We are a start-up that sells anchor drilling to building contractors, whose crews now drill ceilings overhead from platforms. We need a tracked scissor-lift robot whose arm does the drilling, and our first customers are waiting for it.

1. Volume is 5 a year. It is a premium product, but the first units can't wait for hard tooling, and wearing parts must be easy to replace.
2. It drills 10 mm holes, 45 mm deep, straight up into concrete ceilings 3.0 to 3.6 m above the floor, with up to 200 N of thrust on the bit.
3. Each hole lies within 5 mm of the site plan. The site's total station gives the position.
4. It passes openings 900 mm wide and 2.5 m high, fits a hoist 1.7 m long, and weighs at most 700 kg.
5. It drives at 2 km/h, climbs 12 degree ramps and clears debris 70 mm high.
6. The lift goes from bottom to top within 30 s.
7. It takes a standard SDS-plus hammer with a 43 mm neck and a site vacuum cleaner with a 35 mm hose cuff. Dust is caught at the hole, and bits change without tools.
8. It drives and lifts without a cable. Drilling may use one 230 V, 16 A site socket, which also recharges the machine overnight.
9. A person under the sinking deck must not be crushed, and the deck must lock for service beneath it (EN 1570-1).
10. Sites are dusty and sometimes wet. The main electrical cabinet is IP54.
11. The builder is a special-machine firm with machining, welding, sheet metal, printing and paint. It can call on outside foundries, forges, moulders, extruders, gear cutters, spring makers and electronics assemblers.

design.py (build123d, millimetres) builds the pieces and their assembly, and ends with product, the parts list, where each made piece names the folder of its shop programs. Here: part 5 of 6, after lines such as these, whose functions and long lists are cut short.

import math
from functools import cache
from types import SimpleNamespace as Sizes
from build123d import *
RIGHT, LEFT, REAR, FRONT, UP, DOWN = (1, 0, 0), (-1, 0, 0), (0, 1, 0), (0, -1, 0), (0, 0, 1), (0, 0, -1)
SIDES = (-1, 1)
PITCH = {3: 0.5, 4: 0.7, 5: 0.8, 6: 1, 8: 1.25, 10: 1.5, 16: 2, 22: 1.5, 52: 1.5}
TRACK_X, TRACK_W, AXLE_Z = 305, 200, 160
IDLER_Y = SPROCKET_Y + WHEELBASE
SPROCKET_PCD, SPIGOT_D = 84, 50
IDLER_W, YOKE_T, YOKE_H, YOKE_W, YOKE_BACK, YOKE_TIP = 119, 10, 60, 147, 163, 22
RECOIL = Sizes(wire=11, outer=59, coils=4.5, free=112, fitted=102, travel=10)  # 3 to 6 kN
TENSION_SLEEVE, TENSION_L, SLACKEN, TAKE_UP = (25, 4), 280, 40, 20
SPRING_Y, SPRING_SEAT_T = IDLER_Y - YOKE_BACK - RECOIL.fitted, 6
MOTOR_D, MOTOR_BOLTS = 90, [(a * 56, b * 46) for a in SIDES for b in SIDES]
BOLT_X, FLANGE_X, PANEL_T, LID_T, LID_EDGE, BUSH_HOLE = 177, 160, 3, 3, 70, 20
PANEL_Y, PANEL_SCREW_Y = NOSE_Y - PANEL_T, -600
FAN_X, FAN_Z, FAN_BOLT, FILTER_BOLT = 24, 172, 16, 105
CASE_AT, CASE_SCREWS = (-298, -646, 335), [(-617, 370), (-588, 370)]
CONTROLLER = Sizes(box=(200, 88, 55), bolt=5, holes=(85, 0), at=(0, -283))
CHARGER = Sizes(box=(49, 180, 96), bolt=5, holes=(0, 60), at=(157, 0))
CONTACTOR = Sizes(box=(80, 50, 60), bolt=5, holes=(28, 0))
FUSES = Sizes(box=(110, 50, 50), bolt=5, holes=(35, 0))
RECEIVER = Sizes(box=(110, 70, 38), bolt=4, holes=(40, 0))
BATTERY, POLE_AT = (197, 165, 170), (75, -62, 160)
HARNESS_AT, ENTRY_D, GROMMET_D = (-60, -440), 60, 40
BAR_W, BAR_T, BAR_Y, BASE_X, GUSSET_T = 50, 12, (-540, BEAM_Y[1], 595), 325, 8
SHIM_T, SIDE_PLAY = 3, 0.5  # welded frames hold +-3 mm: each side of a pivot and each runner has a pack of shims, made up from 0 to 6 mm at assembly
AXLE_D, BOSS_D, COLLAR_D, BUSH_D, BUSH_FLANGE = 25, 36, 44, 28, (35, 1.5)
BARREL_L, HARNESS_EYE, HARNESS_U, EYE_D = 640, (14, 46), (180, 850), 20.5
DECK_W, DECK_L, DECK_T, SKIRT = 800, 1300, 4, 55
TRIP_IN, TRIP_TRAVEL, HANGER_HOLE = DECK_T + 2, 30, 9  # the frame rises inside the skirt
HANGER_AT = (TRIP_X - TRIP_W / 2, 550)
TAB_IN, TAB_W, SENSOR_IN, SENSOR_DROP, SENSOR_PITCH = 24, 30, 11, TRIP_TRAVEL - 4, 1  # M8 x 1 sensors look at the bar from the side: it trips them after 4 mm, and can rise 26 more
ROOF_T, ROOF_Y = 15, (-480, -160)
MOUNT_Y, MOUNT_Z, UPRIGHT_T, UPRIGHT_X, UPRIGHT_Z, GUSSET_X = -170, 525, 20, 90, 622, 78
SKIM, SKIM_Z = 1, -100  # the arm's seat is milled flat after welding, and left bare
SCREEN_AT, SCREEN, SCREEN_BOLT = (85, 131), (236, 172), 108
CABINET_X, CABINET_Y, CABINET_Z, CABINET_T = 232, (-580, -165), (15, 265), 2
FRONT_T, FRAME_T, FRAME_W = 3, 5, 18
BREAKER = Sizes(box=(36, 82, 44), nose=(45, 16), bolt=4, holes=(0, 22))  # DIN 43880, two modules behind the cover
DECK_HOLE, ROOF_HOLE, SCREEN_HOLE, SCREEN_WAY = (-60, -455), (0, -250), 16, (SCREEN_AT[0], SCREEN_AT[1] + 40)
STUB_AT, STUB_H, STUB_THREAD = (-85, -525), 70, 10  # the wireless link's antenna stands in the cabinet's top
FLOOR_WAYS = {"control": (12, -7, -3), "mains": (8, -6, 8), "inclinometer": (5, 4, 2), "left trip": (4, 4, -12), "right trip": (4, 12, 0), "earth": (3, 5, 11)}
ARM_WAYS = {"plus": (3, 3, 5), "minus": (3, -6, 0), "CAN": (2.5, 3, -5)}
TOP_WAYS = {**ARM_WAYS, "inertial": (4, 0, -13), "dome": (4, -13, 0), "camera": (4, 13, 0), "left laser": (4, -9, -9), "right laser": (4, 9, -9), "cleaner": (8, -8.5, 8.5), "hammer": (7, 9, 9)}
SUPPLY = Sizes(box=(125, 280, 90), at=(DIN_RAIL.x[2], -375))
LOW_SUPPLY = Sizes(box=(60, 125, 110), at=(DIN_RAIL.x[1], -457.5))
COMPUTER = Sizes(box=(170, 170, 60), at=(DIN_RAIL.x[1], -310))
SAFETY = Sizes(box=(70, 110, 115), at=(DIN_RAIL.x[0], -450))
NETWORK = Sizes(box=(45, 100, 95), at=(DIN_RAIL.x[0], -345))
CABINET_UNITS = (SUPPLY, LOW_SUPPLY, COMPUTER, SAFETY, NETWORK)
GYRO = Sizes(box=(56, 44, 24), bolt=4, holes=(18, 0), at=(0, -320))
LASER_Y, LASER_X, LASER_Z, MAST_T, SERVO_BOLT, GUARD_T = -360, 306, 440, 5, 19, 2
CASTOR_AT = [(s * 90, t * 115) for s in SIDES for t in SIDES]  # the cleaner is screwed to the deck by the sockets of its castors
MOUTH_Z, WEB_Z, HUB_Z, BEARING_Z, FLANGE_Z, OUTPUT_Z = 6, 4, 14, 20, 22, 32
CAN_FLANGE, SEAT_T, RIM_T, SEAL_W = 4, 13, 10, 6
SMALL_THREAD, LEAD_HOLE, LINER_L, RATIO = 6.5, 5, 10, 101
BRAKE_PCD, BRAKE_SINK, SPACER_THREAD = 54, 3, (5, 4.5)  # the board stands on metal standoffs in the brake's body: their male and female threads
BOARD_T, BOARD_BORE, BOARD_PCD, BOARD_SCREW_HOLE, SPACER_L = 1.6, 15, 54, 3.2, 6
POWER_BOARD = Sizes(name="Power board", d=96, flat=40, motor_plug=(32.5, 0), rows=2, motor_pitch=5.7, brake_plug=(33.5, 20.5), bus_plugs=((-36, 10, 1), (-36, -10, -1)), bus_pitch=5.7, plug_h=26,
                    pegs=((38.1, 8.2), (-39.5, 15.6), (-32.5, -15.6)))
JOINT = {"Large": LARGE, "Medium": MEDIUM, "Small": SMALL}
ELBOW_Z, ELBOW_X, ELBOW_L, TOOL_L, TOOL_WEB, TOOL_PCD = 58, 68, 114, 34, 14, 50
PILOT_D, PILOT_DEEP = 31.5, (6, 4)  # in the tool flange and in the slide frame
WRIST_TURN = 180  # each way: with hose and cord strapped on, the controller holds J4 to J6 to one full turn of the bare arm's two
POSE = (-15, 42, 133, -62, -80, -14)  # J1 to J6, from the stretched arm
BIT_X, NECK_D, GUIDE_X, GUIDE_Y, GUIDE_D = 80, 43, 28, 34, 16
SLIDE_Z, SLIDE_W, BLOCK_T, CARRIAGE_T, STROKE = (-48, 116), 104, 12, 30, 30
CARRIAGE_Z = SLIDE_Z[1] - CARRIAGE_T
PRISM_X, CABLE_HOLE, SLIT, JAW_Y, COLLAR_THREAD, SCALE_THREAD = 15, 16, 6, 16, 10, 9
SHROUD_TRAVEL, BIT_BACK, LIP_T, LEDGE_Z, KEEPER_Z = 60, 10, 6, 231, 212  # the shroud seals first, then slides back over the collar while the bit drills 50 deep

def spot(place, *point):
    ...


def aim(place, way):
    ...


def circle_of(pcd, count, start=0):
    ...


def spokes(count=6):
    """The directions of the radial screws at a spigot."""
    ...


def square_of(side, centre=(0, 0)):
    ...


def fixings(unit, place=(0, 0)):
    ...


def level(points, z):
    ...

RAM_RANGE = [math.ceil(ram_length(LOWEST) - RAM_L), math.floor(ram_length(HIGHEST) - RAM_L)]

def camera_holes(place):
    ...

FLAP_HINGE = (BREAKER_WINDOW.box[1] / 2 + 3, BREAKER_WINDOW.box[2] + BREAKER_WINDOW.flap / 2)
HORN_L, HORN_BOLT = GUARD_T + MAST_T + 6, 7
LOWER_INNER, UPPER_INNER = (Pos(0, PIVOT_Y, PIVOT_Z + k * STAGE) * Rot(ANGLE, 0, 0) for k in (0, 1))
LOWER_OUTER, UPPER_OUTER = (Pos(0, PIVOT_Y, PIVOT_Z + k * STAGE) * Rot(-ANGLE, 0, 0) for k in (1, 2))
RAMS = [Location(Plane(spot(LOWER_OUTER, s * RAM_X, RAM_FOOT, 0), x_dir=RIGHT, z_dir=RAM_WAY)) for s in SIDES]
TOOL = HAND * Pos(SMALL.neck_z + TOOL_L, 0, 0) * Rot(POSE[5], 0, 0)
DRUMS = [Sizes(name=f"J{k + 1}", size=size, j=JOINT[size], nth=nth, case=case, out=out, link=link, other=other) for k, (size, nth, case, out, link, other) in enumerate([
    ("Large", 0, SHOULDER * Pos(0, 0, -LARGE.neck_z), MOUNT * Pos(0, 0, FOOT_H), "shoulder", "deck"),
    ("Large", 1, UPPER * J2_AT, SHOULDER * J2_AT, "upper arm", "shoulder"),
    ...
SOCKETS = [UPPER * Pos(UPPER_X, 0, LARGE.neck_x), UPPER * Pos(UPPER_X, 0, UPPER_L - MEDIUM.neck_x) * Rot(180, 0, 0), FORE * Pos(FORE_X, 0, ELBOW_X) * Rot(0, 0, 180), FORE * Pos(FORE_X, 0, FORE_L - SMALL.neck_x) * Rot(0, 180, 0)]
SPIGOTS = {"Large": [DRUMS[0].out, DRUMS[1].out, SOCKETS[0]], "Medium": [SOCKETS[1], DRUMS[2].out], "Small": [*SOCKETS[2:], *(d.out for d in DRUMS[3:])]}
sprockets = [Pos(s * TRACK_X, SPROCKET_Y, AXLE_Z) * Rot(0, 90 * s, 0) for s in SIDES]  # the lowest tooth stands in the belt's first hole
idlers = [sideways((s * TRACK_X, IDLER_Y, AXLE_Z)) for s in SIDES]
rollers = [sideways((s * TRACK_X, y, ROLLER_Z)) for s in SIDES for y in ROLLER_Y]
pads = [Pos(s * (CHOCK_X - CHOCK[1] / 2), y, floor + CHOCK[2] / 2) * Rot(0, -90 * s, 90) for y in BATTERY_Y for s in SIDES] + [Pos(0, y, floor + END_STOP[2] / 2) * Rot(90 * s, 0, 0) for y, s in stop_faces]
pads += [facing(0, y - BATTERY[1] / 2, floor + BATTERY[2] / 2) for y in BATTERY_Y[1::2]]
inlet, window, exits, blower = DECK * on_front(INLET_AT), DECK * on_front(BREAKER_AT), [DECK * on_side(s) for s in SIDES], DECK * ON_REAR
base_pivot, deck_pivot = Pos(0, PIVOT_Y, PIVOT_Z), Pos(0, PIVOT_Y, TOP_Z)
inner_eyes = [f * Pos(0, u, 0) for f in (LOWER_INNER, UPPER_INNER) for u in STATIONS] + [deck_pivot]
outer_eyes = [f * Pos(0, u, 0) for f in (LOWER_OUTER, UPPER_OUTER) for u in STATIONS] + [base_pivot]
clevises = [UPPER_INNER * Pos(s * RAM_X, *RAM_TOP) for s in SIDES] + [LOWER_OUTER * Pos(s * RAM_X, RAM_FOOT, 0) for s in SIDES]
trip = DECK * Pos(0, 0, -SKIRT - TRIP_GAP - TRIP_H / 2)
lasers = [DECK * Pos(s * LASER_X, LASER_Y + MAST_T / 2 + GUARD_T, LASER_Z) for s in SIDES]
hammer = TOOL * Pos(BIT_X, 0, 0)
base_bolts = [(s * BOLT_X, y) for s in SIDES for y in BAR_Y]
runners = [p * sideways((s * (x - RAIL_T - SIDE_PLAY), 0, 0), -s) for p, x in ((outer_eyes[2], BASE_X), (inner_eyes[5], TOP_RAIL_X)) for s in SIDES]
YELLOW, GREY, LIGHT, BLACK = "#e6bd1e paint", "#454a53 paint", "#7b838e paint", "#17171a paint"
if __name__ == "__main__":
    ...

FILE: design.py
    STEEL, SHEET_ALLOY, ALLOY, CASTING = "mild steel S235", "aluminium 5052-H32", "aluminium 6061-T6", "aluminium A356"

    def made(material, finish, *names):
        return {n: {"folder": n.lower().replace(" ", "_"), "material": material, "finish": finish} for n in names}

    def bought(name, finish, material, grams, *threads, **more):
        return {"bought": name, "finish": finish, "material": material, "grams": grams, **({"threads": [t for group in threads for t in group]} if threads else {}), **more}

    def thread(d, points, way, length, male=False, pitch=None):
        return [{"male": male, "d": d, "pitch": pitch or PITCH[d], "from": p, "to": tuple(Vector(p) + Vector(way) * length)} for p in points]

    def electrical(name, unit, grams, finish="#9aa0a6 paint"):
        if unit in CABINET_UNITS:
            return bought(f"{name}, with a clip for a 35 mm rail", finish, "aluminium 6061-T6", grams)
        return bought(name, finish, "aluminium 6061-T6", grams, thread(unit.bolt, level(fixings(unit), 0), UP, 3 * unit.bolt))

    def panel_part(name, finish, grams, d=22):
        return bought(name, finish, "PA6", grams, thread(d, [(0, 0, 0)], DOWN, 18, True))

    def n(name, *numbers):
        return [f"{name}-{k}" for k in numbers or (1,)]

    def run(name, count, nth=0):
        """The nth set of count copies."""
        return [f"{name}-{nth * count + k + 1}" for k in range(count)]

    def joined(how, many, *hosts):
        """Each of many to each of hosts."""
        return [[a, b, how] for a in many for b in hosts]

    def paired(how, these, those):
        return [[a, b, how] for a, b in zip(these, those)]

    def put(names, way=None, travel=60, **more):
        return {"put": [names] if isinstance(names, str) else names, **({"from": tuple(way), "travel": travel} if way else {}), **more}

    def group(name, *steps):
        return {"group": name, "steps": list(steps)}

    def hinge(name, on, moves, place, axis=RIGHT, **more):
        return {"name": name, "type": "hinge", "on": on, "moves": moves, "at": tuple(place.position), "axis": aim(place, axis), **more}

    def lead(d, finish, *points):
        """A cable through (body, place, point) or (body, place, point, direction); a direction left out points from the point before to the next."""
        spots = [Vector(spot(p[1], *p[2])) for p in points]
        ways = [Vector(aim(p[1], p[3])) if len(p) > 3 else (spots[k] - spots[max(k - 1, 0)]).normalized() + (spots[k + 1] - spots[k]).normalized() if 0 < k < len(spots) - 1 else spots[min(k + 1, len(spots) - 1)] - spots[max(k - 1, 0)] for k, p in enumerate(points)]
        return {"d": d, "finish": finish, "through": [[p[0], tuple(s), tuple(w.normalized())] for p, s, w in zip(points, spots, ways)]}

    def on(body, place, *points):
        return [(body, place, p) if len(p) == 3 else (body, place, *p) for p in points]

    GEARMOTOR = "geared brushless motor 48 V 1.2 kW, 63:1, with Hall sensors and brake"
    CYLINDER = "hydraulic cylinder 40/25 x 387, 160 bar, with hose-burst valve"
    HAMMER, CLEANER_UNIT, SERVO = "rotary hammer SDS-plus with universal motor 230 V 720 W, double-insulated", "wet and dry vacuum cleaner 230 V 1200 W 20 l, double-insulated", "bus servo 24 V 1.5 Nm with absolute encoder"
    JACKET, PAINT_CAN, WINDOW_UNIT = "protective jacket for a 10 kg arm, coated fabric", "marking spray 500 ml", "window IP65 for two modules, with gaskets and a smoked flap that snaps shut"
    # A bought unit's material is that of its case, or of the base or inserts that its screws go into
    pieces = {
        **made(STEEL, YELLOW, "Tub", "Left hull side", "Right hull side", "Nose plate", "Tail plate", "Front beam", "Rear beam", "Beam pad", "Inner track plate", "Outer track plate", "Control panel",
               "Tension sleeve", "Front lid", "Battery hatch", "Rear lid", "Hull ledge", "Chock", "Battery stop", "Track cover"),
        **made("foam", "black rubber", "Front gasket", "Hatch gasket", "Rear gasket", "Battery pad", "Cabinet gasket"),
        **made("wear steel 450 HB", BLACK, "Sprocket"), **made("steel C45", "zinc steel", "Track roller", "Roller axle", "Idler axle", "Wheel spacer", "Guide bush", "Cylinder pin", "Feed spring seat"),
        **made(STEEL, BLACK, "Idler hub", "Idler disc", "Gearbox stay", "Case bracket", "Cabinet body", "Cabinet top", "Cabinet frame", "Cabinet cover", "Breaker bracket", "Spring seat", "Stop tube", "Battery bar"), **made("structural steel S355", BLACK, "Idler yoke"),
        **made("spring steel", "blackened steel", "Recoil spring", "Feed spring"), **made("stainless steel 304", "steel", "Shroud spring"),
        **made(SHEET_ALLOY, "#c3cacc paint", "Beacon bracket", "Can rack", "Can divider", "Sign frame", "Rating plate"),
        **made(STEEL, GREY, "Base bar", "Base gusset", "Base rail", "Base lug", "Scissor arm", "Inner boss", "Outer boss", "Cross tube", "Frame tie", "Heel beam", "Yoke cheek", "Yoke beam", "Yoke bar", "Cylinder lug",
               "Deck", "Deck joist", "Deck rail", "Deck lug", "Hanger tab", "Sensor tab"),
        **made("steel C45", "zinc steel", "Pivot axle", "Lower runner axle", "Upper runner axle"), **made(STEEL, "zinc steel", "Axle washer"), **made("PA6", "white plastic", "Runner", "Thrust disc"),
        **made("aluminium 6063-T6", "aluminium", "Trip side bar", "Trip end bar"),
        **made(SHEET_ALLOY, LIGHT, "Left truss", "Right truss", "Roof plate", "Gusset", "Cowl", "Fascia", "Laser mast"), **made(ALLOY, LIGHT, "Upright"),
        **made(SHEET_ALLOY, BLACK, "Laser guard"), **made(ALLOY, "#c0492e paint", "Laser holder"), **made(CASTING, "aluminium", "Elbow"),
        **made(ALLOY, "aluminium", "Arm base", "Shoulder socket", "Upper tube", "Elbow socket", "Forearm socket", "Forearm tube", "Tool flange", "Pilot ring"),
        **made(ALLOY, BLACK, "Slide frame", "Carriage", "Hammer bracket", "Heel bar", "Heel plate"),
        **made("FR4", "green", "Power board", "Joint board"), **made("PA12", "black plastic", "Dust collar"), **made("PA12", "white plastic", "Shroud"),
        **{name: {"bought": size} for size, names in {
            "ISO7380 M3x8": ["Cap screw"], "ISO7380 M3x10": ["Shroud screw"], "ISO7380 M4x10": ["Screen screw", "Unit screw", "Cabinet screw"], "ISO7380 M4x12": ["Receiver screw", "Collar screw"],
            "ISO7380 M4x16": ["Fan screw", "Servo screw", "Flange screw"], "ISO7380 M4x25": ["Sensor screw"], "ISO7380 M5x8": ["Track cover screw", "Skirt screw", "Sign screw", "Rating plate screw"], "ISO7380 M5x10": ["Fascia screw", "Lip screw", "Panel screw", "Case bracket screw"], "ISO7380 M5x12": ["Cowl screw", "Lid screw"],
            "ISO7380 M5x16": ["Controller screw", "Beacon screw", "Filter screw"], "ISO7380 M6x8": ["Upper mount screw"], "ISO7380 M6x10": ["Lower mount screw"], "ISO7380 M6x12": ["Bracket screw"],
            "ISO7380 M6x16": ["Power pack screw"], "ISO7380 M6x20": ["Case screw"], "ISO7380 M8x16": ["Cleaner screw"], "ISO7380 M8x20": ["Axle screw"], "ISO7380 M10x16": ["Track plate screw", "Edge screw"],
            "ISO4762 M3x20": ["Slide sensor screw"], "ISO4762 M3x30": ["Holder screw"], "ISO4762 M6x20": ["Tool screw"], "ISO4762 M6x30": ["Clamp screw"], "ISO4762 M8x16": ["Gearmotor screw"], "ISO4762 M8x20": ["Foot screw"],
            "ISO4762 M8x30": ["Base screw", "Arm base screw"], "ISO4762 M10x25": ["Roller screw", "Stay screw"], "ISO4762 M10x35": ["Sprocket screw", "Idler screw"], f"ISO4017 M16x{TENSION_L}": ["Tension bolt"],
            "ISO4762 M6x40": ["Hammer bracket screw"], "ISO4762 M6x80": ["Heel screw"], "ISO4762 M8x160": ["Battery screw"], "ISO4035 M16": ["Adjusting nut"], "ISO10511 M4": ["Flange nut"],
            "ISO7040 M16": ["Tension nut"], "ISO7040 M10": ["Stay nut"], "ISO7040 M8": ["Foot nut", "Base nut"], "ISO7040 M6": ["Earth nut", "Inclinometer nut"], f"ISO4035 M8x{SENSOR_PITCH}": ["Sensor nut", "Antenna nut"],
            "ISO2338 3x8": ["Output dowel", "Spigot dowel"], "ISO2338 3x12": ["Reducer dowel"], "ISO2338 4x8": ["Tube pin"], "ISO2338 8x24": ["Foot dowel"], "MAGNET 6x3": ["Slide magnet"],
            "CLINCH M6": ["Clinch nut"], "ISO4032 M4": ["Cabinet nut"], "STUD M4x8": ["Rail stud"], "STUD M6x16": ["Earth stud"], "INSERT M3x6": ["Shroud insert"], "DIN6799 12": ["Pin clip"], "ISO2338 6x12": ["Tool dowel"], "ISO4026 M4x6": ["Laser set screw"],
            "BEARING 6004": ["Wheel bearing inner", "Wheel bearing outer"]}.items() for name in names},
        "Gearmotor": bought(GEARMOTOR, BLACK, "cast iron", 13000, thread(8, [(b, a, 0) for a, b in MOTOR_BOLTS], UP, 14)),
        "Gearmotor output": bought(GEARMOTOR, "blackened steel", "steel C45", 2200, thread(10, level(circle_of(SPROCKET_PCD, 6), 0), DOWN, 20)),
        "Track belt": bought("rubber track 200 x 62 x 45 with steel cords", "black rubber", "rubber", 22000),
        "Battery": bought("sealed lead-acid battery 12 V 40 Ah, 197 x 165 x 170, with M6 poles", "black plastic", "brass C360", 14000, thread(6, [(s * POLE_AT[0], *POLE_AT[1:]) for s in SIDES], DOWN, 12)),
        "Main fuse": bought("terminal fuse 58 V 125 A with its M6 bolt", "#2f8a4c plastic", "brass C360", 40, thread(6, [(0, 0, 0)], DOWN, 10, True)),
        "Charge fuse": bought("fuse holder with M6 pole tongue and a 10 x 38 fuse, 15 A, breaking 10 kA DC", "black plastic", "brass C360", 30),
        "Traction controller": electrical("two-channel brushless motor controller 48 V 2 x 80 A with brake outputs, a two-channel safe stop and a safely limited speed", CONTROLLER, 1300),
        "Charger": electrical("sealed battery charger 230 V to 48 V 6 A with 10 A output fuse", CHARGER, 1300, "#2a62a8 paint"),
        "Contactor": electrical("twin main contactor 48 V 200 A with two 24 V coils", CONTACTOR, 700, "black plastic"),
        "Fuse box": electrical("fuse and terminal box 48 V with minus bar, 32 A and 10 A fuses", FUSES, 350, "black plastic"),
        "Radio receiver": electrical("radio remote receiver 48 V with two stop relays and CAN output", RECEIVER, 400, "#b9c0c8 plastic"),
        "Fan": bought("fan 40 x 15, 24 V 2 W", "black plastic", "PBT-GF30", 25, thread(4, level(square_of(2 * FAN_BOLT), 0), UP, 15)),
        "Fan filter": bought("fan filter hood 228 x 56 with washable mat", "black plastic", "PA6-GF30", 150, thread(5, [(s * FILTER_BOLT, 0, 0) for s in SIDES], REAR, 15)),
        "Isolator": bought("battery isolator switch 48 V 200 A, flanged, with two M10 studs", "#a3202a plastic", "PA6-GF30", 260), "Stop button": panel_part("emergency stop button 22 mm IP65, two break contacts", "#e0352b plastic", 70),
        "Push button": panel_part("push button 22 mm", "black plastic", 30), "Gauge": panel_part("battery and hour meter 52 mm 48 V", "black plastic", 90, 52), "Mains inlet": bought("mains inlet IEC 60309 230 V 16 A, flanged, with gasket", "#5d93c4 plastic", "PA6", 110),
        "Panel nut": bought("panel nut M22 x 1.5", "black plastic", "PA6", 3, thread(22, [(0, 0, 0)], UP, 6)), "Gauge ring": bought("ring nut M52 x 1.5", "black plastic", "PA6", 6, thread(52, [(0, 0, 0)], UP, 8)),
        "Beacon base": bought("LED beacon 48 V 6 W", "black plastic", "ABS", 200, thread(5, [(s * 30, 0, 0) for s in SIDES], UP, 15)), "Beacon lens": bought("LED beacon 48 V 6 W", "#f2541b plastic", "PC", 90),
        "Spray can": bought(PAINT_CAN, "#cdd3e0 paint", "steel DC01", 450, prop=True), "Oil can": bought("oil spray 200 ml", "#23246e paint", "steel DC01", 220, prop=True),
        "Prop pin": bought("hitch pin 16 x 88 with a lanyard", "zinc steel", "steel C45", 190),
        **{f"{name} can cap": bought(PAINT_CAN, f"{colour} plastic", "PP", 12, prop=True) for name, colour in (("White", "white"), ("Green", "#45d483"), ("Red", "#e8486a"), ("Blue", "#5588cc"))},
        "Instrument case": bought("hard case for the total station", "black plastic", "PP", 2500, thread(6, [(s * 45, PANEL_SCREW_Y - 10 - CASE_AT[1], 0) for s in SIDES], UP, 18)),
        "Remote case": bought("radio remote control with two joysticks", "black plastic", "PA6", 1100), "Remote top": bought("radio remote control with two joysticks", "#e3c23c plastic", "PA6", 500),
        **{f"{name} grommet": bought(f"open grommet for a {hole} mm hole in {wall} mm", "black rubber", "rubber EPDM", hole / 6)
           for name, hole, wall in (("Deck", GROMMET_D, DECK_T), ("Roof", GROMMET_D, ROOF_T))},

        **{f"{name} grommet": bought(f"slit grommet IP54, sealed round {ways} cable{'s' * (ways > 1)}, for a {hole} mm hole in {wall} mm", "black rubber", "rubber EPDM", round(hole ** 2 * (wall + 4) / 1200, 1))
           for name, hole, wall, ways in (("Cabinet", GROMMET_D, CABINET_T, len(FLOOR_WAYS)), ("Top", GROMMET_D, CABINET_T, len(TOP_WAYS)), ("Screen", SCREEN_HOLE, FRONT_T, 1),
                                          ("Upright", GROMMET_D, UPRIGHT_T - SKIM, len(ARM_WAYS)), ("Tool", CABLE_HOLE, TOOL_WEB - PILOT_DEEP[0], 1))},
        "Filter fan": bought("filter fan IP54 24 V 4 W, 30 m3/h, with flange gasket and washable mat", "#a9adb0 plastic", "ABS", 200), "Exit filter": bought("exit filter IP54 with flange gasket and mat", "#a9adb0 plastic", "ABS", 70),
        "Breaker window": bought(WINDOW_UNIT, "#7b838e plastic", "PC", 45), "Breaker flap": bought(WINDOW_UNIT, "#2b2e36 plastic", "PC", 12),
        "Unit rail": bought("slotted rail EN 60715 35 x 7.5, 315 long", "zinc steel", "galvanised steel DX51D", 105), "Rail stop": bought("end clamp for a 35 mm rail", "#8d9094 plastic", "PA6", 10),
        "Cord clip": bought("rubber-lined P-clip for a 7 mm cord, M6", "zinc steel", "steel DC01", 5),
        "Cable bush": bought(f"push-in cable bush for a {BUSH_HOLE} mm hole", "black plastic", "PA6", 1), "Earth lug": bought("ring terminal M6 for 2.5 to 6 mm2", "tin", "copper", 3),
        "Lid grommet": bought(f"slit grommet with seven sealed ways for a {ENTRY_D} mm hole in {LID_T} mm", "black rubber", "rubber EPDM", 22),
        "Harness tie": bought("double-loop cable tie 8 x 300", "black plastic", "PA6", 4), "Weld stud": bought("weld stud ISO 13918 M6 x 16", "copper", "mild steel S235", 3, thread(6, [(0, 0, 0)], UP, 16, True)),
        "Inclinometer": bought("two-axis, two-channel safety inclinometer 24 V 1 W", "black plastic", "PBT-GF30", 70),
        "Antenna": bought("whip antenna on a pot magnet", "black plastic", "magnet", 90),
        "Stub antenna": bought("stub antenna 2.4 GHz IP67 with a sealed M8 x 1 foot", "black plastic", "brass C360", 20, thread(8, [(0, 0, 0)], DOWN, STUB_THREAD, True, SENSOR_PITCH)),
        "Power pack": bought("hydraulic power pack 48 V 0.8 kW 3 l/min with 1.5 l tank, relief valve at 55 bar, motor relay 24 V, and load-holding lowering valve 24 V with a pressure-compensated 3 l/min flow regulator", BLACK, "aluminium 6061-T6", 11000),
        "Pivot bush": bought("flanged PTFE-lined bush 25 x 28 x 30", "bronze", "phosphor bronze", 32),
        "Shim pack": bought(f"pack of shim rings DIN 988 {AXLE_D} x {BUSH_FLANGE[0]}, {SHIM_T} mm as drawn", "steel", "steel DC01", 11),
        "Cylinder barrel": bought(CYLINDER, BLACK, "structural steel S355", 5500), "Cylinder rod": bought(CYLINDER, "chrome", "steel C45", 2400),
        "Hanger screw": bought("shoulder screw ISO 7379 8 x 70 M6", "blackened steel", "alloy steel 42CrMo4", 35, thread(6, [(0, 0, 0)], DOWN, 10, True)),
        "Trip sensor": bought("inductive sensor M8 x 1, 24 V, 2 mm on all metals, break contact", "nickel", "brass C360", 12, thread(8, [(0, 0, 0)], UP, 35, True, SENSOR_PITCH)),
        "Screen frame": bought("touch screen 10 in 24 V 12 W", "#c9c9d2 paint", "aluminium 6061-T6", 1300, thread(4, [(s * SCREEN_BOLT, 0, t * 60) for s in SIDES for t in SIDES], FRONT, 8)),
        "Screen glass": bought("touch screen 10 in 24 V 12 W", "#101226 plastic", "glass", 150),
        "Rubber mount": bought("rubber mount 30 x 15 with two M6 steel inserts", "black rubber", "steel C45", 28, thread(6, [(0, 0, 0)], UP, CABINET_Z[0])),
        "Arm supply": electrical("power supply 230 V to 48 V 20 A, 30 A for 4 s, current-limited, with braking resistor", SUPPLY, 3000), "Control supply": electrical("converter 48 V to 24 V 10 A", LOW_SUPPLY, 1000), "Computer": electrical("control computer 24 V 60 W", COMPUTER, 1800),
        "Safety controller": electrical("safety controller 24 V with two 48 V 40 A contactors and two 230 V 16 A tool relays", SAFETY, 800, "#e3c23c plastic"), "Network switch": electrical("network switch and wireless link 24 V 6 W", NETWORK, 400),
        "Mains breaker": electrical("two-pole residual-current breaker 230 V 16 A 30 mA with terminals", BREAKER, 250, "#d8d8d4 plastic"), "Inertial unit": electrical("inertial sensor 24 V 1 W", GYRO, 70, "#d9701e paint"),
        "Camera": bought("camera 24 V 3 W with lens", BLACK, "aluminium 6061-T6", 220, thread(4, level(camera_holes((0, 0)), 0), UP, 12)),
        "Dome camera": bought("pan and tilt dome camera 24 V 8 W", "#3c4048 plastic", "PC", 700, thread(4, level(camera_holes((0, 0)), 0), UP, 12)),
        "Laser servo": bought(SERVO, "black plastic", "PA6-GF30", 110, thread(4, [(s * SERVO_BOLT, 0, 0) for s in SIDES], REAR, 12)),
        "Laser servo horn": bought(SERVO, "aluminium", "aluminium 6061-T6", 15, thread(3, [(s * HORN_BOLT, -HORN_L, 0) for s in SIDES], REAR, 9)),
        "Line laser": bought("line laser module 12 x 30, 24 V 0.5 W", "brass", "brass C360", 14),
        "Cleaner tank": bought(CLEANER_UNIT, "#d2362f plastic", "PP", 4000, thread(8, level(CASTOR_AT, 0), UP, 18)), "Cleaner head": bought(CLEANER_UNIT, "#dc4338 plastic", "PP", 7500),
        "Board spacer": bought(f"hexagon standoff M3 x {SPACER_L}, male and female", "nickel", "brass C360", 1.2, thread(3, [(0, 0, 0)], DOWN, SPACER_THREAD[0], True), thread(3, [(0, 0, SPACER_L)], DOWN, SPACER_THREAD[1])),
        "Gap pad": bought("self-adhesive thermal gap pad 36 x 10 x 6.8, 6 W/mK", "#8f9bb3 rubber", "silicone", 8), "Sleeve bush": bought("flanged plain bush 13 x 15 x 3", "#d8c98a plastic", "acetal (POM)", 0.2),
        "Motor encoder ring": bought("nonius magnet ring 30 mm, 32 pole pairs, on a steel back with 16.5 bore", "dark grey plastic", "steel", 9),
        "Output encoder ring": bought("nonius magnet ring 30 mm, 32 pole pairs, on a steel push-on hub with 12.8 bore", "dark grey plastic", "steel", 14),
        **{name: bought(f"{JACKET}, {name.split()[0].lower()} section", "#edcd2b plastic", "fabric", grams) for name, grams in (("Shoulder jacket", 115), ("Upper jacket", 260), ("Forearm jacket", 180), ("Wrist jacket", 40))},
        "Upper strap": bought("double strap 4 x 560 with loops for hose and cord", "black plastic", "fabric", 14), "Forearm strap": bought("double strap 4 x 500 with loops for hose and cord", "black plastic", "fabric", 12),
        "Guide rod": bought("hardened and ground hollow shaft 16 h6 x 10 x 188", "steel", "hardened shaft steel", 181), "Ball bushing": bought("linear ball bushing LM16LUU, sealed at both ends", "steel", "bearing steel 100Cr6", 145),
        "Hammer case": bought(HAMMER, "#c5302c plastic", "PA6-GF30", 2200), "Hammer grip": bought(HAMMER, "black plastic", "PA6-GF30", 700), "Hammer spindle": bought(HAMMER, "blackened steel", "alloy steel 42CrMo4", 400),
        "Slide sensor": bought("magnetic linear position sensor 75 mm, supply 6 to 24 V, output 0 to 5 V", "black plastic", "PBT-GF30", 60),
        "Prism": bought("360 degree mini prism with M6 stud", "chrome", "glass", 45, thread(6, [(0, 0, 0)], DOWN, 10, True))}
    for size, j in JOINT.items():
        reducer, motor = f"strain wave reducer size {j.size}, {RATIO}:1, with crossed roller bearing", f"frameless servo motor {j.stator} x {j.stack}, 48 V {j.watts} W"
        gears, stator, rotor, brake = j.grams
        holder = f"spring-applied ring brake {j.hold} N m, 24 V 8 W, with a disc that floats on a hexagon hub"
        pieces |= {**made(CASTING, "aluminium", f"{size} housing"), **made(ALLOY, "aluminium", f"{size} output flange", f"{size} motor can"), **made("alloy steel 42CrMo4", "steel", f"{size} rotor shaft"),
                   **made("stainless steel 304", "steel", f"{size} cable sleeve"), **made("PA12", "#8fb4d0 plastic", f"{size} cap"),
                   f"{size} reducer": bought(reducer, "steel", "steel", 0.6 * gears), f"{size} wave generator": bought(reducer, "steel", "steel", 0.15 * gears),
                   f"{size} reducer output": bought(reducer, "steel", "steel", 0.25 * gears, thread(j.output_bolt, level(circle_of(j.output_pcd, 6), HUB_Z), UP, 14)),
                   f"{size} stator": bought(motor, "copper", "steel", stator), f"{size} rotor": bought(motor, "nickel", "steel", rotor),
                   f"{size} brake": bought(holder, "blackened steel", "steel", brake, thread(3, level(circle_of(BOARD_PCD, 3, 60), j.brake_l), DOWN, SMALL_THREAD)),
                   f"{size} brake disc": bought(holder, "dark grey plastic", "steel C45", 20), f"{size} brake hub": bought(holder, "steel", "steel C45", 10),
                   f"{size} lead liner": bought(f"nylon bush {j.liner[0]} x {j.liner[1]} x {LINER_L}", "white plastic", "PA6", 0.2),
                   f"{size} seal": bought(f"rotary lip seal {j.mouth - 2 * SEAL_W} x {j.mouth} x {SEAL_W}", "black rubber", "rubber NBR", j.drum / 8),
                   f"{size} bearing inner": {"bought": f"BEARING {j.bearing}"}, f"{size} bearing outer": {"bought": f"BEARING {j.bearing}"},
                   f"{size} reducer screw": {"bought": f"ISO4762 M{j.bolt}x{j.bolt_l}"}, f"{size} output screw": {"bought": f"ISO4762 M{j.output_bolt}x20"},
                   f"{size} board screw": {"bought": "ISO4762 M3x5"}, f"{size} brake screw": {"bought": f"ISO4762 M3x{j.brake_screw}"}, f"{size} radial screw": {"bought": f"ISO10642 M{j.radial}x{j.radial_l}"}}

    bodies = {"frame": n("Tub"),
              "lower inner": run("Scissor arm", 2) + run("Inner boss", 6) + run("Pivot bush", 6) + run("Cross tube", 3) + n("Frame tie") + run("Harness tie", 2) + n("Weld stud") + n("Earth lug", 4) + n("Earth nut", 4),
              "upper inner": run("Scissor arm", 2, 1) + run("Inner boss", 6, 1) + run("Pivot bush", 6, 1) + run("Cross tube", 3, 1) + n("Frame tie", 2) + run("Yoke cheek", 2) + n("Yoke beam") + n("Yoke bar") + run("Cylinder lug", 4)
              + run("Cylinder pin", 2) + run("Pin clip", 2) + n("Upper runner axle") + n("Shim pack", 15, 16) + n("Thrust disc", 3, 4),
              "lower outer": run("Scissor arm", 2, 2) + run("Outer boss", 6) + n("Heel beam") + run("Cylinder lug", 4, 1) + run("Cylinder pin", 2, 1) + run("Pin clip", 2, 1) + n("Pivot axle", 2, 3) + n("Axle washer", 3, 4, 5, 6)
              + n("Axle screw", 3, 4, 5, 6) + n("Lower runner axle") + n("Shim pack", 3, 4, 5, 6, 13, 14) + n("Thrust disc", 1, 2),
              "upper outer": run("Scissor arm", 2, 3) + run("Outer boss", 6, 1) + run("Pivot axle", 3, 1) + run("Axle washer", 6, 1) + run("Axle screw", 6, 1) + run("Shim pack", 6, 1) + run("Harness tie", 2, 1)
              + n("Weld stud", 2, 3, 4) + n("Earth lug", 5) + n("Earth nut", 5) + n("Inclinometer") + run("Inclinometer nut", 2),
              "deck": [*(f"{name}-1" for name in ("Deck", "Left truss", "Right truss", "Roof plate", "Upright", "Cowl", "Fascia", "Screen frame", "Screen glass", "Cabinet body", "Cabinet cover", "Arm supply", "Control supply", "Computer",
                                                  "Safety controller", "Network switch", "Mains breaker", "Mains inlet", "Inertial unit", "Camera", "Dome camera", "Cleaner tank", "Cleaner head", "Arm base", "Deck grommet", "Roof grommet", "Screen grommet", "Cabinet grommet",
                                                  "Cabinet top", "Cabinet frame", "Cabinet gasket", "Top grommet", "Upright grommet", "Filter fan", "Breaker bracket", "Breaker window", "Stub antenna", "Antenna nut")),
                       *(c for name, count in {"Deck joist": 3, "Skirt screw": 2, "Lip screw": 6, "Deck rail": 2, "Deck lug": 2, "Hanger tab": 4, "Hanger screw": 4, "Sensor tab": 4, "Trip sensor": 4, "Sensor nut": 4, "Foot screw": 8, "Foot nut": 8, "Gusset": 2, "Cowl screw": 4, "Fascia screw": 4, "Screen screw": 4,
                                               "Cabinet screw": 10, "Rubber mount": 4, "Lower mount screw": 4, "Upper mount screw": 4, "Unit screw": 2, "Sensor screw": 6, "Laser mast": 2, "Laser guard": 2, "Laser servo": 2, "Servo screw": 4,
                                               "Arm base screw": 4, "Cabinet nut": 9, "Rail stud": 9, "Unit rail": 3, "Rail stop": 6, "Exit filter": 2, "Cleaner screw": 4, "Foot dowel": 2}.items() for c in run(name, count)),
                       *n("Inner boss", 13, 14), *n("Pivot bush", 13, 14), *n("Stop button", 2), *n("Panel nut", 4), *run("Flange screw", 24)[4:], *run("Flange nut", 24)[4:], *run("Large radial screw", 6),
                       *n("Earth stud", 2, 3, 4), *n("Earth lug", 2, 3, 6), *n("Earth nut", 2, 3, 6)],
              "breaker flap": n("Breaker flap"),
              "trip frame": run("Trip side bar", 2) + run("Trip end bar", 2),
              "shoulder": n("Shoulder jacket") + run("Large radial screw", 6, 1),
              "upper arm": n("Shoulder socket") + n("Upper tube") + n("Elbow socket") + n("Upper jacket") + run("Upper strap", 2) + run("Large radial screw", 6, 2) + run("Medium radial screw", 6) + n("Spigot dowel", 7, 8) + run("Tube pin", 2),
              "forearm": n("Elbow") + run("Forearm socket", 2) + n("Forearm tube") + n("Forearm jacket") + run("Forearm strap", 2) + run("Medium radial screw", 6, 1) + run("Small radial screw", 12) + n("Spigot dowel", 9, 10) + run("Tube pin", 2, 1),
              "wrist": n("Wrist jacket") + run("Small radial screw", 6, 2), "hand": n("Wrist jacket", 2) + run("Small radial screw", 6, 3),
              "tool": n("Tool flange") + n("Tool grommet") + run("Small radial screw", 6, 4) + n("Slide frame") + n("Tool dowel") + n("Pilot ring") + run("Tool screw", 4) + run("Guide rod", 2) + run("Feed spring", 2) + n("Slide sensor") + run("Slide sensor screw", 2) + n("Prism"),
              "carriage": n("Carriage") + run("Ball bushing", 2) + run("Feed spring seat", 2) + n("Clamp screw") + n("Hammer case") + n("Hammer grip") + n("Dust collar") + run("Collar screw", 2) + n("Shroud spring")
              + n("Slide magnet") + n("Hammer bracket") + run("Hammer bracket screw", 2) + run("Heel bar", 3) + n("Heel plate") + run("Heel screw", 3) + n("Cord clip"),
              "shroud": n("Shroud") + run("Shroud insert", 2) + run("Shroud screw", 2), "spindle": n("Hammer spindle")}

    # Steel frames are MAG welded, the aluminium ones TIG welded; the arm's tubes, motors, sleeves, brake hubs and motor rings are bonded.
    # Screws without a locking nut go in with threadlocker.
    joins = [*joined("weld", ["Left hull side-1", "Right hull side-1", "Nose plate-1", "Tail plate-1", "Front beam-1", "Rear beam-1"], "Tub-1"), *joined("weld", ["Left hull side-1", "Right hull side-1"], "Nose plate-1", "Tail plate-1"),
             *joined("weld", run("Inner track plate", 2), "Front beam-1", "Rear beam-1"), *paired("weld", run("Beam pad", 4), ["Front beam-1", "Rear beam-1"] * 2), *paired("weld", run("Idler disc", 2), run("Idler hub", 2)),
             *joined("weld", run("Base bar", 3), *run("Base rail", 2)), *paired("weld", run("Base gusset", 4), n("Base bar", 1, 3, 1, 3)), *joined("weld", run("Base lug", 2), "Base bar-1"),
             *paired("weld", run("Outer boss", 14), n("Scissor arm", *[5, 6] * 3, *[7, 8] * 3) + run("Base lug", 2)), *paired("weld", run("Inner boss", 14), n("Scissor arm", *[1, 2] * 3, *[3, 4] * 3) + run("Deck lug", 2)),
             *paired("press", run("Pivot bush", 14), run("Inner boss", 14)), *(w for k in (0, 1) for w in joined("weld", run("Cross tube", 3, k) + n("Frame tie", k + 1), *run("Scissor arm", 2, k))),
             *paired("weld", run("Yoke cheek", 2), run("Scissor arm", 2, 1)), *joined("weld", ["Yoke beam-1", "Yoke bar-1"], *run("Yoke cheek", 2)), *joined("weld", run("Cylinder lug", 4), "Yoke beam-1"),
             *joined("weld", run("Scissor arm", 2, 2) + run("Cylinder lug", 4, 1), "Heel beam-1"), *joined("weld", run("Deck joist", 3) + run("Deck lug", 2) + run("Hanger tab", 4), "Deck-1"),
             *joined("weld", run("Chock", 8) + run("Battery stop", 4), "Tub-1"), *joined("weld", run("Hull ledge", 6), "Left hull side-1", "Right hull side-1"), *paired("weld", run("Stop tube", 2), run("Spring seat", 2)),
             *paired("glue", run("Battery pad", 14), run("Chock", 8) + run("Battery stop", 4) + n("Battery", 2, 4)),
             *paired("weld", run("Weld stud", 6), n("Scissor arm", 1, 7, 7, 7) + n("Left hull side") * 2), *paired("glue", ["Front gasket-1", "Hatch gasket-1", "Rear gasket-1"], ["Front lid-1", "Battery hatch-1", "Rear lid-1"]),
             *paired("weld", run("Sensor tab", 4), run("Hanger tab", 4)), *joined("weld", run("Tension sleeve", 2), "Rear beam-1"), *joined("weld", run("Can divider", 5), "Can rack-1"),
             *joined("press", run("Clinch nut", 3), "Control panel-1"), *joined("press", n("Clinch nut", 4, 5, 6, 7), "Front lid-1"), *joined("press", run("Rail stud", 9), "Cabinet body-1"),
             *joined("weld", ["Cabinet top-1", "Cabinet frame-1"], "Cabinet body-1"), ["Cabinet frame-1", "Cabinet top-1", "weld"], ["Cabinet gasket-1", "Cabinet cover-1", "glue"],
             *paired("clamp", ["Safety controller-1", "Network switch-1", "Control supply-1", "Computer-1", "Arm supply-1", *run("Rail stop", 6)], n("Unit rail", 1, 1, 2, 2, 3, 1, 1, 2, 2, 3, 3)),
             *paired("press", run("Earth stud", 4), ["Right hull side-1", "Deck-1", "Cabinet body-1", "Cabinet cover-1"]), *paired("press", run("Cable bush", 2), ["Nose plate-1", "Beacon bracket-1"]),
             *joined("weld", run("Deck rail", 2), *n("Deck joist", 2, 3)), *joined("weld", run("Trip side bar", 2), *run("Trip end bar", 2)),
             *joined("weld", ["Left truss-1", "Right truss-1", "Upright-1", *run("Gusset", 2), *run("Laser mast", 2)], "Roof plate-1"), *joined("weld", run("Gusset", 2), "Upright-1"),
             *joined("rests", run("Spray can", 4) + n("Oil can"), "Can rack-1"), *paired("rests", run("Prop pin", 2), run("Base rail", 2)), ["Antenna-1", "Base rail-2", "magnet"],
             *joined("glue", ["Shoulder socket-1", "Elbow socket-1"], "Upper tube-1"), *joined("glue", run("Forearm socket", 2), "Forearm tube-1"), *joined("press", run("Foot dowel", 2), "Upright-1"),
             *(fit for pins in (n("Spigot dowel", 7, 8, 9, 10), run("Tube pin", 4)) for fit in paired("press", pins, ["Shoulder socket-1", "Elbow socket-1", *run("Forearm socket", 2)])),
             *paired("tie", run("Harness tie", 4), n("Scissor arm", 1, 1, 7, 7)), *joined("tie", run("Upper strap", 2), "Upper jacket-1"), *joined("tie", run("Forearm strap", 2), "Forearm jacket-1"),
             ["Tool dowel-1", "Tool flange-1", "press"], *joined("press", run("Guide rod", 2), "Slide frame-1"), *joined("glue", run("Ball bushing", 2) + n("Slide magnet"), "Carriage-1"), ["Carriage-1", "Hammer case-1", "clamp"],
             *joined("press", run("Shroud insert", 2), "Shroud-1")]  # the inserts are melted in

    joints = [hinge("lower inner", "frame", "lower inner", base_pivot), hinge("lower outer", "lower inner", "lower outer", inner_eyes[1]), hinge("upper inner", "lower outer", "upper inner", inner_eyes[3]),
              hinge("upper outer", "lower inner", "upper outer", inner_eyes[2]), hinge("deck", "upper outer", "deck", deck_pivot),
              hinge("breaker flap", "deck", "breaker flap", window * Pos(0, *FLAP_HINGE), LEFT, range=[0, 100], holds_by="hand"),
              {"name": "trip", "type": "slide", "on": "deck", "moves": "trip frame", "at": spot(trip, HANGER_AT[0], HANGER_AT[1], 0), "axis": UP, "range": [0, TRIP_TRAVEL], "holds_by": "load"}]  # what the sinking deck meets lifts it
    loops = [{"between": ["upper inner", "upper outer"], "at": tuple(inner_eyes[4].position), "axis": RIGHT},
             {"between": ["frame", "runner 1"], "at": tuple(outer_eyes[2].position), "axis": RIGHT, "type": "slot", "along": REAR},
             {"between": ["deck", "runner 3"], "at": tuple(inner_eyes[5].position), "axis": RIGHT, "type": "slot", "along": REAR}]
    couples, drives, wheels, stops, springs = [], [], [], [], []
    for k, side in enumerate(("left", "right")):
        bodies |= {f"{side} sprocket": n("Gearmotor output", k + 1) + n("Sprocket", k + 1) + run("Sprocket screw", 6, k), f"{side} idler": n("Idler hub", k + 1) + n("Idler disc", k + 1) + run("Wheel bearing outer", 2, 8 + k),
                   f"{side} yoke": [f"{name}-{k + 1}" for name in ("Idler yoke", "Idler axle")] + run("Guide bush", 2, k) + run("Idler screw", 2, k) + run("Wheel bearing inner", 2, 8 + k) + run("Wheel spacer", 2, 8 + k),
                   f"{side} barrel": n("Cylinder barrel", k + 1), f"{side} rod": n("Cylinder rod", k + 1),
                   f"{side} laser": n("Laser servo horn", k + 1) + n("Laser holder", k + 1) + run("Holder screw", 2, k) + n("Line laser", k + 1) + n("Laser set screw", k + 1)}
        joints += [hinge(f"{side} track", "frame", f"{side} sprocket", Pos(sprockets[k].position)),
                   {"name": f"{side} recoil", "type": "slide", "on": "frame", "moves": f"{side} yoke", "at": tuple(idlers[k].position), "axis": REAR, "range": [-RECOIL.travel, 0]},
                   hinge(f"{side} idler", f"{side} yoke", f"{side} idler", idlers[k], UP), hinge(f"{side} barrel", "lower outer", f"{side} barrel", RAMS[k]),
                   {"name": ("lift", "right rod")[k], "type": "slide", "on": f"{side} barrel", "moves": f"{side} rod", "at": spot(RAMS[k], 0, 0, BARREL_L), "axis": aim(RAMS[k], UP), **({} if k else {"range": RAM_RANGE})},
                   hinge(f"{side} laser", "deck", f"{side} laser", lasers[k], REAR, range=[-25, 25])]
        loops.append({"between": [f"{side} rod", "upper inner"], "at": tuple(clevises[k].position), "axis": RIGHT})
        couples.append({"follows": f"{side} idler", "drive": f"{side} track", "between": [f"Idler disc-{k + 1}", f"Sprocket-{k + 1}"], "belt": f"Track belt-{k + 1}"})
        drives += [{"joint": f"{side} track", "by": [f"Gearmotor-{k + 1}", f"Gearmotor output-{k + 1}"], "rated": 215, "peak": 430, "speed": 286, "brake": True},
                   {"joint": f"{side} laser", "by": [f"Laser servo-{k + 1}", f"Laser servo horn-{k + 1}"], "rated": 0.5, "peak": 1.5, "speed": 300}]
        stops += [{"joint": f"{side} recoil", "at": 0, "between": [f"Idler yoke-{k + 1}", f"Tension bolt-{k + 1}"]}, {"joint": f"{side} recoil", "at": -RECOIL.travel, "between": [f"Idler yoke-{k + 1}", f"Stop tube-{k + 1}"]}]
        springs.append({"copy": f"Recoil spring-{k + 1}", "from": ["frame", ((2 * k - 1) * TRACK_X, SPRING_Y, AXLE_Z)], "to": [f"{side} yoke", ((2 * k - 1) * TRACK_X, IDLER_Y - YOKE_BACK, AXLE_Z)]})
        wheels.append([f"{side} track", f"Sprocket-{k + 1}"])
    for k, host in enumerate(run("Track roller", 8) + run("Idler hub", 2)):
        joins += joined("press", run("Wheel bearing outer", 2, k), host) + joined("press", run("Wheel bearing inner", 2, k), (run("Roller axle", 8) + run("Idler axle", 2))[k])
    for k, place in enumerate(rollers):
        bodies[f"roller {k + 1}"] = n("Track roller", k + 1) + run("Wheel bearing outer", 2, k)
        joints.append(hinge(f"roller {k + 1}", "frame", f"roller {k + 1}", place, UP))
        couples.append({"follows": f"roller {k + 1}", "drive": ("left track", "right track")[k // 4], "between": [f"Track roller-{k + 1}", f"Sprocket-{k // 4 + 1}"], "belt": f"Track belt-{k // 4 + 1}"})
    for k, place in enumerate(runners):
        bodies[f"runner {k + 1}"] = n("Runner", k + 1)
        joints.append(hinge(f"runner {k + 1}", ("lower outer", "upper inner")[k // 2], f"runner {k + 1}", place, UP))

    def joint_steps(k, d):
        """Adds joint k's copies to their links, with its joins, axes and drive, and gives the steps that build it on the bench."""
        part, set_of = (lambda name: f"{d.size} {name}-{d.nth + 1}"), (lambda name, count: run(f"{d.size} {name}", count, d.nth))
        inner, outer, rotor, front, back = set_of("bearing inner", 2), set_of("bearing outer", 2), f"{d.name} rotor", aim(d.case, DOWN), aim(d.case, UP)
        disc, hub = part("brake disc"), part("brake hub")
        motor_ring, output_ring, bush, case_dowel, output_dowel, spigot_dowel = (f"{name}-{k + 1}" for name in ("Motor encoder ring", "Output encoder ring", "Sleeve bush", "Reducer dowel", "Output dowel", "Spigot dowel"))
        board, liner, pad = f"{d.j.board.name}-{k % 3 + 1}", part("lead liner"), n("Gap pad", k + 1) if d.j.board is POWER_BOARD else []
        bodies[d.link] += [*map(part, ("housing", "motor can", "stator", "reducer", "brake", "seal", "cap")), outer[1], board, liner, bush, case_dowel, *pad, *set_of("reducer screw", 6), *set_of("brake screw", 4), *set_of("board screw", 3),
                           *run("Board spacer", 3, k), *run("Cap screw", 3, k)]
        bodies[d.other] += [*map(part, ("output flange", "reducer output", "cable sleeve")), outer[0], output_ring, output_dowel, spigot_dowel, *set_of("output screw", 6)]
        bodies[rotor] = [*map(part, ("rotor shaft", "rotor", "wave generator")), *inner, disc, hub, motor_ring]
        joins.extend([*joined("press", [*inner, part("wave generator")], part("rotor shaft")), *joined("glue", [part("rotor"), hub, motor_ring], part("rotor shaft")), [part("stator"), part("motor can"), "glue"],
                      *joined("press", [outer[1], liner], part("motor can")), *joined("press", [outer[0], output_dowel], part("reducer output")), *joined("press", [part("seal"), case_dowel], part("housing")),
                      [spigot_dowel, part("output flange"), "press"], [part("cable sleeve"), part("output flange"), "glue"], [output_ring, part("cable sleeve"), "press"], [bush, board, "press"], *joined("glue", pad, part("brake"))])
        carried, limit = k < 2, (360, 360, 160, *[WRIST_TURN] * 3)[k]  # the elbow folds until the wrist meets the shoulder
        sense = 1 if k < 3 else -1
        joints.extend([hinge(d.name, *((d.other, d.link) if carried else (d.link, d.other)), d.case, (0, 0, sense), range=[-limit - POSE[k], limit - POSE[k]]), hinge(rotor, d.link, rotor, d.case, (0, 0, sense))])
        couples.append({"follows": rotor, "drive": d.name, "ratio": RATIO if carried else -RATIO, "between": [part("wave generator"), part("reducer output")], "unit": True})
        drives.append({"joint": d.name, "by": [part("stator"), part("rotor")], "rated": d.j.rated, "peak": d.j.peak, "speed": d.j.speed, "brake": True})
        gearing = f"{d.name} gearing"  # the wave generator goes onto the shaft, so an anvil reaches the output's back while its bearing and dowel are pressed in
        return [group(rotor, put(part("rotor shaft")), put(part("rotor"), front, 130), put(part("wave generator"), front)),
                group(gearing, put([part("reducer output"), part("reducer")]), put([inner[0], outer[0]], front), put(output_dowel, front)),
                group(d.name, put(part("housing")), put(case_dowel, front), put(part("motor can"), front, 130), put([inner[1], outer[1]], front, 130), put(part("stator"), front, 120), put(f"@{rotor}", front, 160),
                      put(f"@{gearing}", front), put(set_of("reducer screw", 6), front), put(part("seal"), front),
                      put(part("output flange"), front), put([spigot_dowel, *set_of("output screw", 6)], front), put(liner, back), put([part("brake"), disc, hub], back), put(set_of("brake screw", 4), back), put(motor_ring, back), put(run("Board spacer", 3, k) + pad, back),
                      put(board, back), put(set_of("board screw", 3), back), put(bush, back), put(part("cable sleeve"), back, 180), put(output_ring, back), put(part("cap"), back), put(run("Cap screw", 3, k), back))]

    def fasten(size, nth):
        return [put(screw, aim(SPIGOTS[size][nth], way), 25) for screw, way in zip(run(f"{size} radial screw", 6, nth), spokes())]

    def both(name, travel, first=1, step=2, sets=1, flip=1):
        """Steps that bring pairs of copies from the left and from the right."""
        return [put([f"{name}-{first + k + step * i}" for i in range(sets)], (s * flip, 0, 0), travel) for k, s in enumerate(SIDES)]

    def frame_steps(name, k, *between):
        arms = run("Scissor arm", 2, k)
        return group(name, put(arms[0]), *between, put(arms[1], RIGHT), *both("Inner boss", 70, 6 * k + 1, sets=3), *both("Pivot bush", 50, 6 * k + 1, sets=3))

    def clocked(k):
        """The pins of tube k's two sockets."""
        return [put(f"{name}-{first + i}", aim(SOCKETS[i], way), 20) for i in (2 * k, 2 * k + 1) for name, first, way in (("Tube pin", 1, RIGHT), ("Spigot dowel", 7, DOWN))]

    def pinned(k):
        return [put(run("Shim pack", 2, k - 1), UP, 50), put(f"Pivot axle-{k}", RIGHT, 740), *both("Axle washer", 60, 2 * k - 1), *both("Axle screw", 60, 2 * k - 1)]

    arm_groups = [step for k, d in enumerate(DRUMS) for step in joint_steps(k, d)]
    joints += [{"name": "feed", "type": "slide", "on": "tool", "moves": "carriage", "at": spot(TOOL, GUIDE_X, 0, CARRIAGE_Z), "axis": aim(TOOL, UP), "range": [-STROKE, 0]}, hinge("spindle", "carriage", "spindle", hammer, UP),
               {"name": "shroud", "type": "slide", "on": "carriage", "moves": "shroud", "at": spot(hammer, 0, 0, KEEPER_Z), "axis": aim(TOOL, UP), "range": [-SHROUD_TRAVEL, 0]}]
    drives += [{"joint": "lift", "by": ["Cylinder barrel-1", "Cylinder rod-1"], "rated": 12500, "peak": 13800, "speed": 20, "brake": True}, {"joint": "spindle", "by": ["Hammer case-1", "Hammer spindle-1"], "rated": 4, "peak": 12, "speed": 5400}]
    up, along, out = aim(TOOL, UP), aim(UPPER_INNER, REAR), aim(TOOL, RIGHT)
    into_cabinet = [(0, 0, 25), (0, -400, 0)]
    order = [put("Tub-1"), put(run("Chock", 8) + run("Battery stop", 4), UP, 220), put(["Front beam-1", "Rear beam-1"], RIGHT, 520), put("Nose plate-1", FRONT), put("Left hull side-1", LEFT), put("Right hull side-1", RIGHT), put("Tail plate-1", REAR), *both("Inner track plate", 180),
             put(run("Beam pad", 2), LEFT), put(run("Beam pad", 2, 1), RIGHT), put(run("Tension sleeve", 2), REAR, 70), put(run("Hull ledge", 6), UP), put("Earth stud-1", DOWN, 20),
             *(step for k in range(8) for step in (group(f"roller {k + 1}", put(f"Track roller-{k + 1}"), put(f"Roller axle-{k + 1}", RIGHT, 160),
                                                        *(put([f"Wheel bearing inner-{2 * k + i}", f"Wheel bearing outer-{2 * k + i}"], (s, 0, 0), 30) for i, s in zip((1, 2), SIDES)), *both("Wheel spacer", 20, 2 * k + 1)),
                                                  put(f"@roller {k + 1}", DOWN, 100), put(f"Roller screw-{2 * k + 2 - k // 4}", (1 - 2 * (k // 4), 0, 0), 40)))]
    for k, s in enumerate(SIDES):
        side, i = (s, 0, 0), k + 1
        order += [put([f"Gearmotor-{i}", f"Gearmotor output-{i}"], side, 150), put(run("Gearmotor screw", 4, k), (-s, 0, 0), 30),
                  put(f"Gearbox stay-{i}", side, 100), put(run("Stay screw", 3, k), side), put(run("Stay nut", 3, k), (-s, 0, 0), 30), put(f"Sprocket-{i}", side), put(run("Sprocket screw", 6, k), side),
                  group(f"spring seat {i}", put(f"Spring seat-{i}"), put(f"Stop tube-{i}", REAR)),
                  group(f"tensioner {i}", put(f"Idler yoke-{i}"), put(f"Tension bolt-{i}", REAR, 300), put(f"Recoil spring-{i}", FRONT, 280), put(f"@spring seat {i}", FRONT, 280), put(f"Tension nut-{i}", FRONT, 180),
                        put(f"Adjusting nut-{2 * i}", FRONT, 120)), put(f"@tensioner {i}", REAR, 250), put(f"Adjusting nut-{2 * i - 1}", FRONT, 40),
                  group(f"idler {i}", put(f"Idler hub-{i}"), put(f"Idler disc-{i}", RIGHT, 90), put(f"Idler axle-{i}", RIGHT, 150),
                        *(put([f"Wheel bearing inner-{2 * i + 15 + m}", f"Wheel bearing outer-{2 * i + 15 + m}"], (t, 0, 0), 30) for m, t in enumerate(SIDES)), *both("Wheel spacer", 20, 2 * i + 15)), put(f"@idler {i}", REAR, 200),
                  put(f"Outer track plate-{i}", side), put(run("Track plate screw", 4, k), side), put([f"Roller screw-{8 * k + 2 * m + i}" for m in range(4)], side), *both("Guide bush", 20, 2 * k + 1), *both("Idler screw", 50, 2 * k + 1),
                  put(f"Track belt-{i}", in_place="wound"),  # the endless belt is worked on while the idler stands SLACKEN back, where its guide lugs clear the disc
                  put([*run("Track cover", 2, k), f"Sign frame-{i}", f"Rating plate-{i}"], side, 20), put(run("Track cover screw", 4, k) + run("Sign screw", 4, k) + run("Edge screw", 3, k) + run("Rating plate screw", 2, k), side, 20)]
    order += [put(run("Fan", 2), path=[(0, 20, 0), (0, 0, 280)]), put(run("Fan screw", 8), FRONT), put("Fan filter-1", path=[(0, 22, 0), (0, 0, 280)]), put(run("Filter screw", 2), FRONT),
              put("Charger-1", path=[(-70, 0, 0), (0, 0, 200)]), put("Traction controller-1", UP, 330), put(["Contactor-1", "Fuse box-1"], FRONT, 150), put(run("Controller screw", 8), DOWN, 30),
              put(n("Weld stud", 5, 6), UP, 130), put("Inclinometer-2", path=[(0, 0, 20), (40, 0, 0), (0, 0, 130)]), put(run("Inclinometer nut", 2, 1), UP, 130),
              *(put(f"Battery pad-{k + 1}", path=[aim(p, (0, 0, 30)), (0, 0, 20)]) for k, p in enumerate(pads[:12])),
              *(step for i in (1, 2) for step in (group(f"block {i}", put(f"Battery-{2 * i}"), put(f"Battery pad-{12 + i}", FRONT)), put(f"@block {i}", path=[(0, -45, 0), (0, 0, 330)]))),
              put(n("Battery", 1, 3), UP, 330), put("Charge fuse-1", UP, 170), put(run("Battery bar", 4) + n("Main fuse"), UP, 170), put(run("Battery screw", 8), UP, 300),
              put("Cable bush-1", UP, 20), put("Radio receiver-1", DOWN), put(run("Receiver screw", 2), UP), put("Earth lug-1", UP, 20), put("Earth nut-1", UP, 20),
              group("panel", put("Control panel-1"), put(run("Clinch nut", 3), REAR, 20), put(["Isolator-1", "Stop button-1", *run("Push button", 2), *run("Gauge", 2)], FRONT), put(run("Flange screw", 4), FRONT),
                    put(run("Panel nut", 3) + run("Gauge ring", 2) + run("Flange nut", 4), REAR, 90)), put("@panel", FRONT, 100),
              put(run("Panel screw", 2, 1), DOWN), put("Case bracket-1", LEFT), put(run("Case bracket screw", 2), LEFT),
              group("lift base", put(run("Base bar", 3)), put(run("Base rail", 2) + run("Base lug", 2), UP), put(run("Base gusset", 4), DOWN), *both("Outer boss", 60, 13, flip=-1)), put("@lift base", UP, 200), put(run("Base screw", 6), UP),
              *(put(f"Base nut-{k + 1}", path=[(0, 0, -20), (-x / 3, 0, 0), (0, -70 if y == BAR_Y[2] else 70, 0), (0, 0, 150)]) for k, (x, y) in enumerate(base_bolts)),
              group("front lid", put("Front lid-1"), put(n("Clinch nut", 4, 5, 6, 7), DOWN, 20), put("Lid grommet-1", UP, 20), put("Front gasket-1", DOWN)),
              group("hatch", put("Battery hatch-1"), put("Hatch gasket-1", DOWN)), group("rear lid", put("Rear lid-1"), put("Rear gasket-1", DOWN)),
              *(put(f"@{lid}", UP, 100) for lid in ("front lid", "hatch", "rear lid")), put(run("Lid screw", 12), UP),
              frame_steps("lower frame", 0, put(run("Cross tube", 3) + n("Frame tie"), RIGHT)),
              frame_steps("upper frame", 1, put(run("Cross tube", 3, 1) + n("Frame tie", 2) + n("Yoke cheek"), RIGHT), put(["Yoke beam-1", "Yoke bar-1"], RIGHT), put("Yoke cheek-2", RIGHT), put(run("Cylinder lug", 4), along)),
              group("heel frame", put("Heel beam-1"), put(run("Cylinder lug", 4, 1), aim(LOWER_OUTER, FRONT)), *both("Scissor arm", 60, 5), *both("Outer boss", 70, 1, sets=3, flip=-1)),

              *(group(f"{side} top arm", put(f"Scissor arm-{7 + k}"), put(n("Outer boss", 7 + k, 9 + k, 11 + k), (-s, 0, 0), 70)) for k, (side, s) in enumerate(zip(("left", "right"), SIDES))),
              group("wired frame", put("@lower frame"), put("Weld stud-1", RIGHT), put("Earth lug-4", RIGHT), put("Earth nut-4", RIGHT)),
              group("wired arm", put("@left top arm"), put(n("Weld stud", 2, 3, 4), RIGHT), put(["Earth lug-5", "Inclinometer-1"], RIGHT), put(n("Earth nut", 5) + run("Inclinometer nut", 2), RIGHT)),
              group("scissors", put("@wired frame"), put("@heel frame", aim(LOWER_OUTER, REAR), 700), *pinned(3), *(put([f"Cylinder barrel-{i}", f"Cylinder rod-{i}"], aim(RAMS[0], UP), 900) for i in (1, 2)),
                    put("@upper frame", path=[aim(UPPER_INNER, (0, -80, 0)), (0, 0, 400)]), *pinned(2), put("@wired arm", LEFT), put("@right top arm", RIGHT), *pinned(5), *pinned(6),
                    put(["Lower runner axle-1", "Upper runner axle-1"], RIGHT, 660), *both("Shim pack", 60, 13, sets=2), *both("Runner", 60, sets=2), *both("Thrust disc", 20, sets=2),
                    *both("Cylinder pin", 70, sets=2, flip=-1),
                    *(put(f"Pin clip-{k + 1}", aim(p, FRONT), 20) for k, p in enumerate(clevises))),
              put("@scissors", path=[(0, 430, 0), (0, 0, 300)]), *pinned(1), put(run("Prop pin", 2), UP, 100), put("Power pack-1", path=[(0, 0, 120), (0, -600, 0)]), put(run("Power pack screw", 4), path=[(0, 0, 140), (0, -600, 0)]),
              group("deck", put("Deck-1"), put(run("Deck joist", 3) + run("Deck lug", 2) + run("Hanger tab", 4), DOWN, 120), put(run("Deck rail", 2), DOWN), *both("Inner boss", 70, 13), *both("Pivot bush", 50, 13), put("Deck grommet-1", UP, 20), put(run("Skirt screw", 2), FRONT),
                    put(run("Sensor tab", 4), DOWN), put(["Cleaner tank-1", "Cleaner head-1"], UP), put(run("Cleaner screw", 4), DOWN), put("Earth stud-2", UP, 20), put("Earth lug-2", DOWN, 20), put("Earth nut-2", DOWN, 20),
                    *(put(run(name, 2, k), (-s, 0, 0), 50) for name in ("Trip sensor", "Sensor nut") for k, s in enumerate(SIDES))),
              put("@deck", path=[(0, 120, 0), (0, 0, 200)]), put(n("Shim pack", 7, 8), DOWN, 50), put("Pivot axle-4", RIGHT, 740), put(n("Axle washer", 7, 8), DOWN, 25), *both("Axle screw", 40, 7),
              put("Trip side bar-1", DOWN), put(run("Hanger screw", 2), DOWN, 80), put("Trip side bar-2", DOWN), put(run("Hanger screw", 2, 1), DOWN, 80), put(run("Trip end bar", 2), DOWN),
              group("cabinet", put("Cabinet body-1"), put("Cabinet top-1", REAR), put("Cabinet frame-1", FRONT), put(n("Earth stud", 3) + run("Rail stud", 9), DOWN, 20), put(run("Unit rail", 3), path=into_cabinet),
                    put(run("Cabinet nut", 9) + n("Earth lug", 3), UP, 20), put("Earth nut-3", UP, 20), put("Cabinet grommet-1", DOWN, 20), put(["Top grommet-1", "Stub antenna-1"], UP, 20), put("Antenna nut-1", DOWN, 20), put(run("Rubber mount", 4), DOWN), put(run("Upper mount screw", 4), UP),
                    *(step for k, (name, p) in enumerate(zip(["Filter fan-1", *run("Exit filter", 2)], [blower, *exits]), 3)
                      for step in (put(name, aim(p, UP)), put(run("Flange screw", 4, k), aim(p, UP), 20), put(run("Flange nut", 4, k), aim(p, DOWN), 20))),
                    *(put(names, path=into_cabinet) for names in (n("Rail stop", 2, 4, 6), ["Network switch-1", "Computer-1", "Arm supply-1"], ["Safety controller-1", "Control supply-1"], n("Rail stop", 1, 3, 5)))),
              put("@cabinet", UP), put(run("Lower mount screw", 4), path=[(0, 0, -130), (0, -600, 0)]),
              group("support frame", put("Roof plate-1"), put(["Left truss-1", "Right truss-1"], DOWN), put(["Upright-1", *run("Laser mast", 2)], UP), put(run("Gusset", 2), UP), put("Roof grommet-1", DOWN, 20), put(["Inertial unit-1", "Camera-1", "Dome camera-1"], UP),
                    put(run("Sensor screw", 6), DOWN)), put("@support frame", UP, 300), put(run("Foot screw", 8), UP), *(put(run("Foot nut", 4, k), path=[(0, 0, -15), (60 * s, 0, 0), (0, 0, -150), (200 * s, 0, 0)]) for k, s in enumerate(SIDES)),
              group("breaker", put("Breaker bracket-1"), put("Mains breaker-1", FRONT), put(run("Unit screw", 2), REAR)),
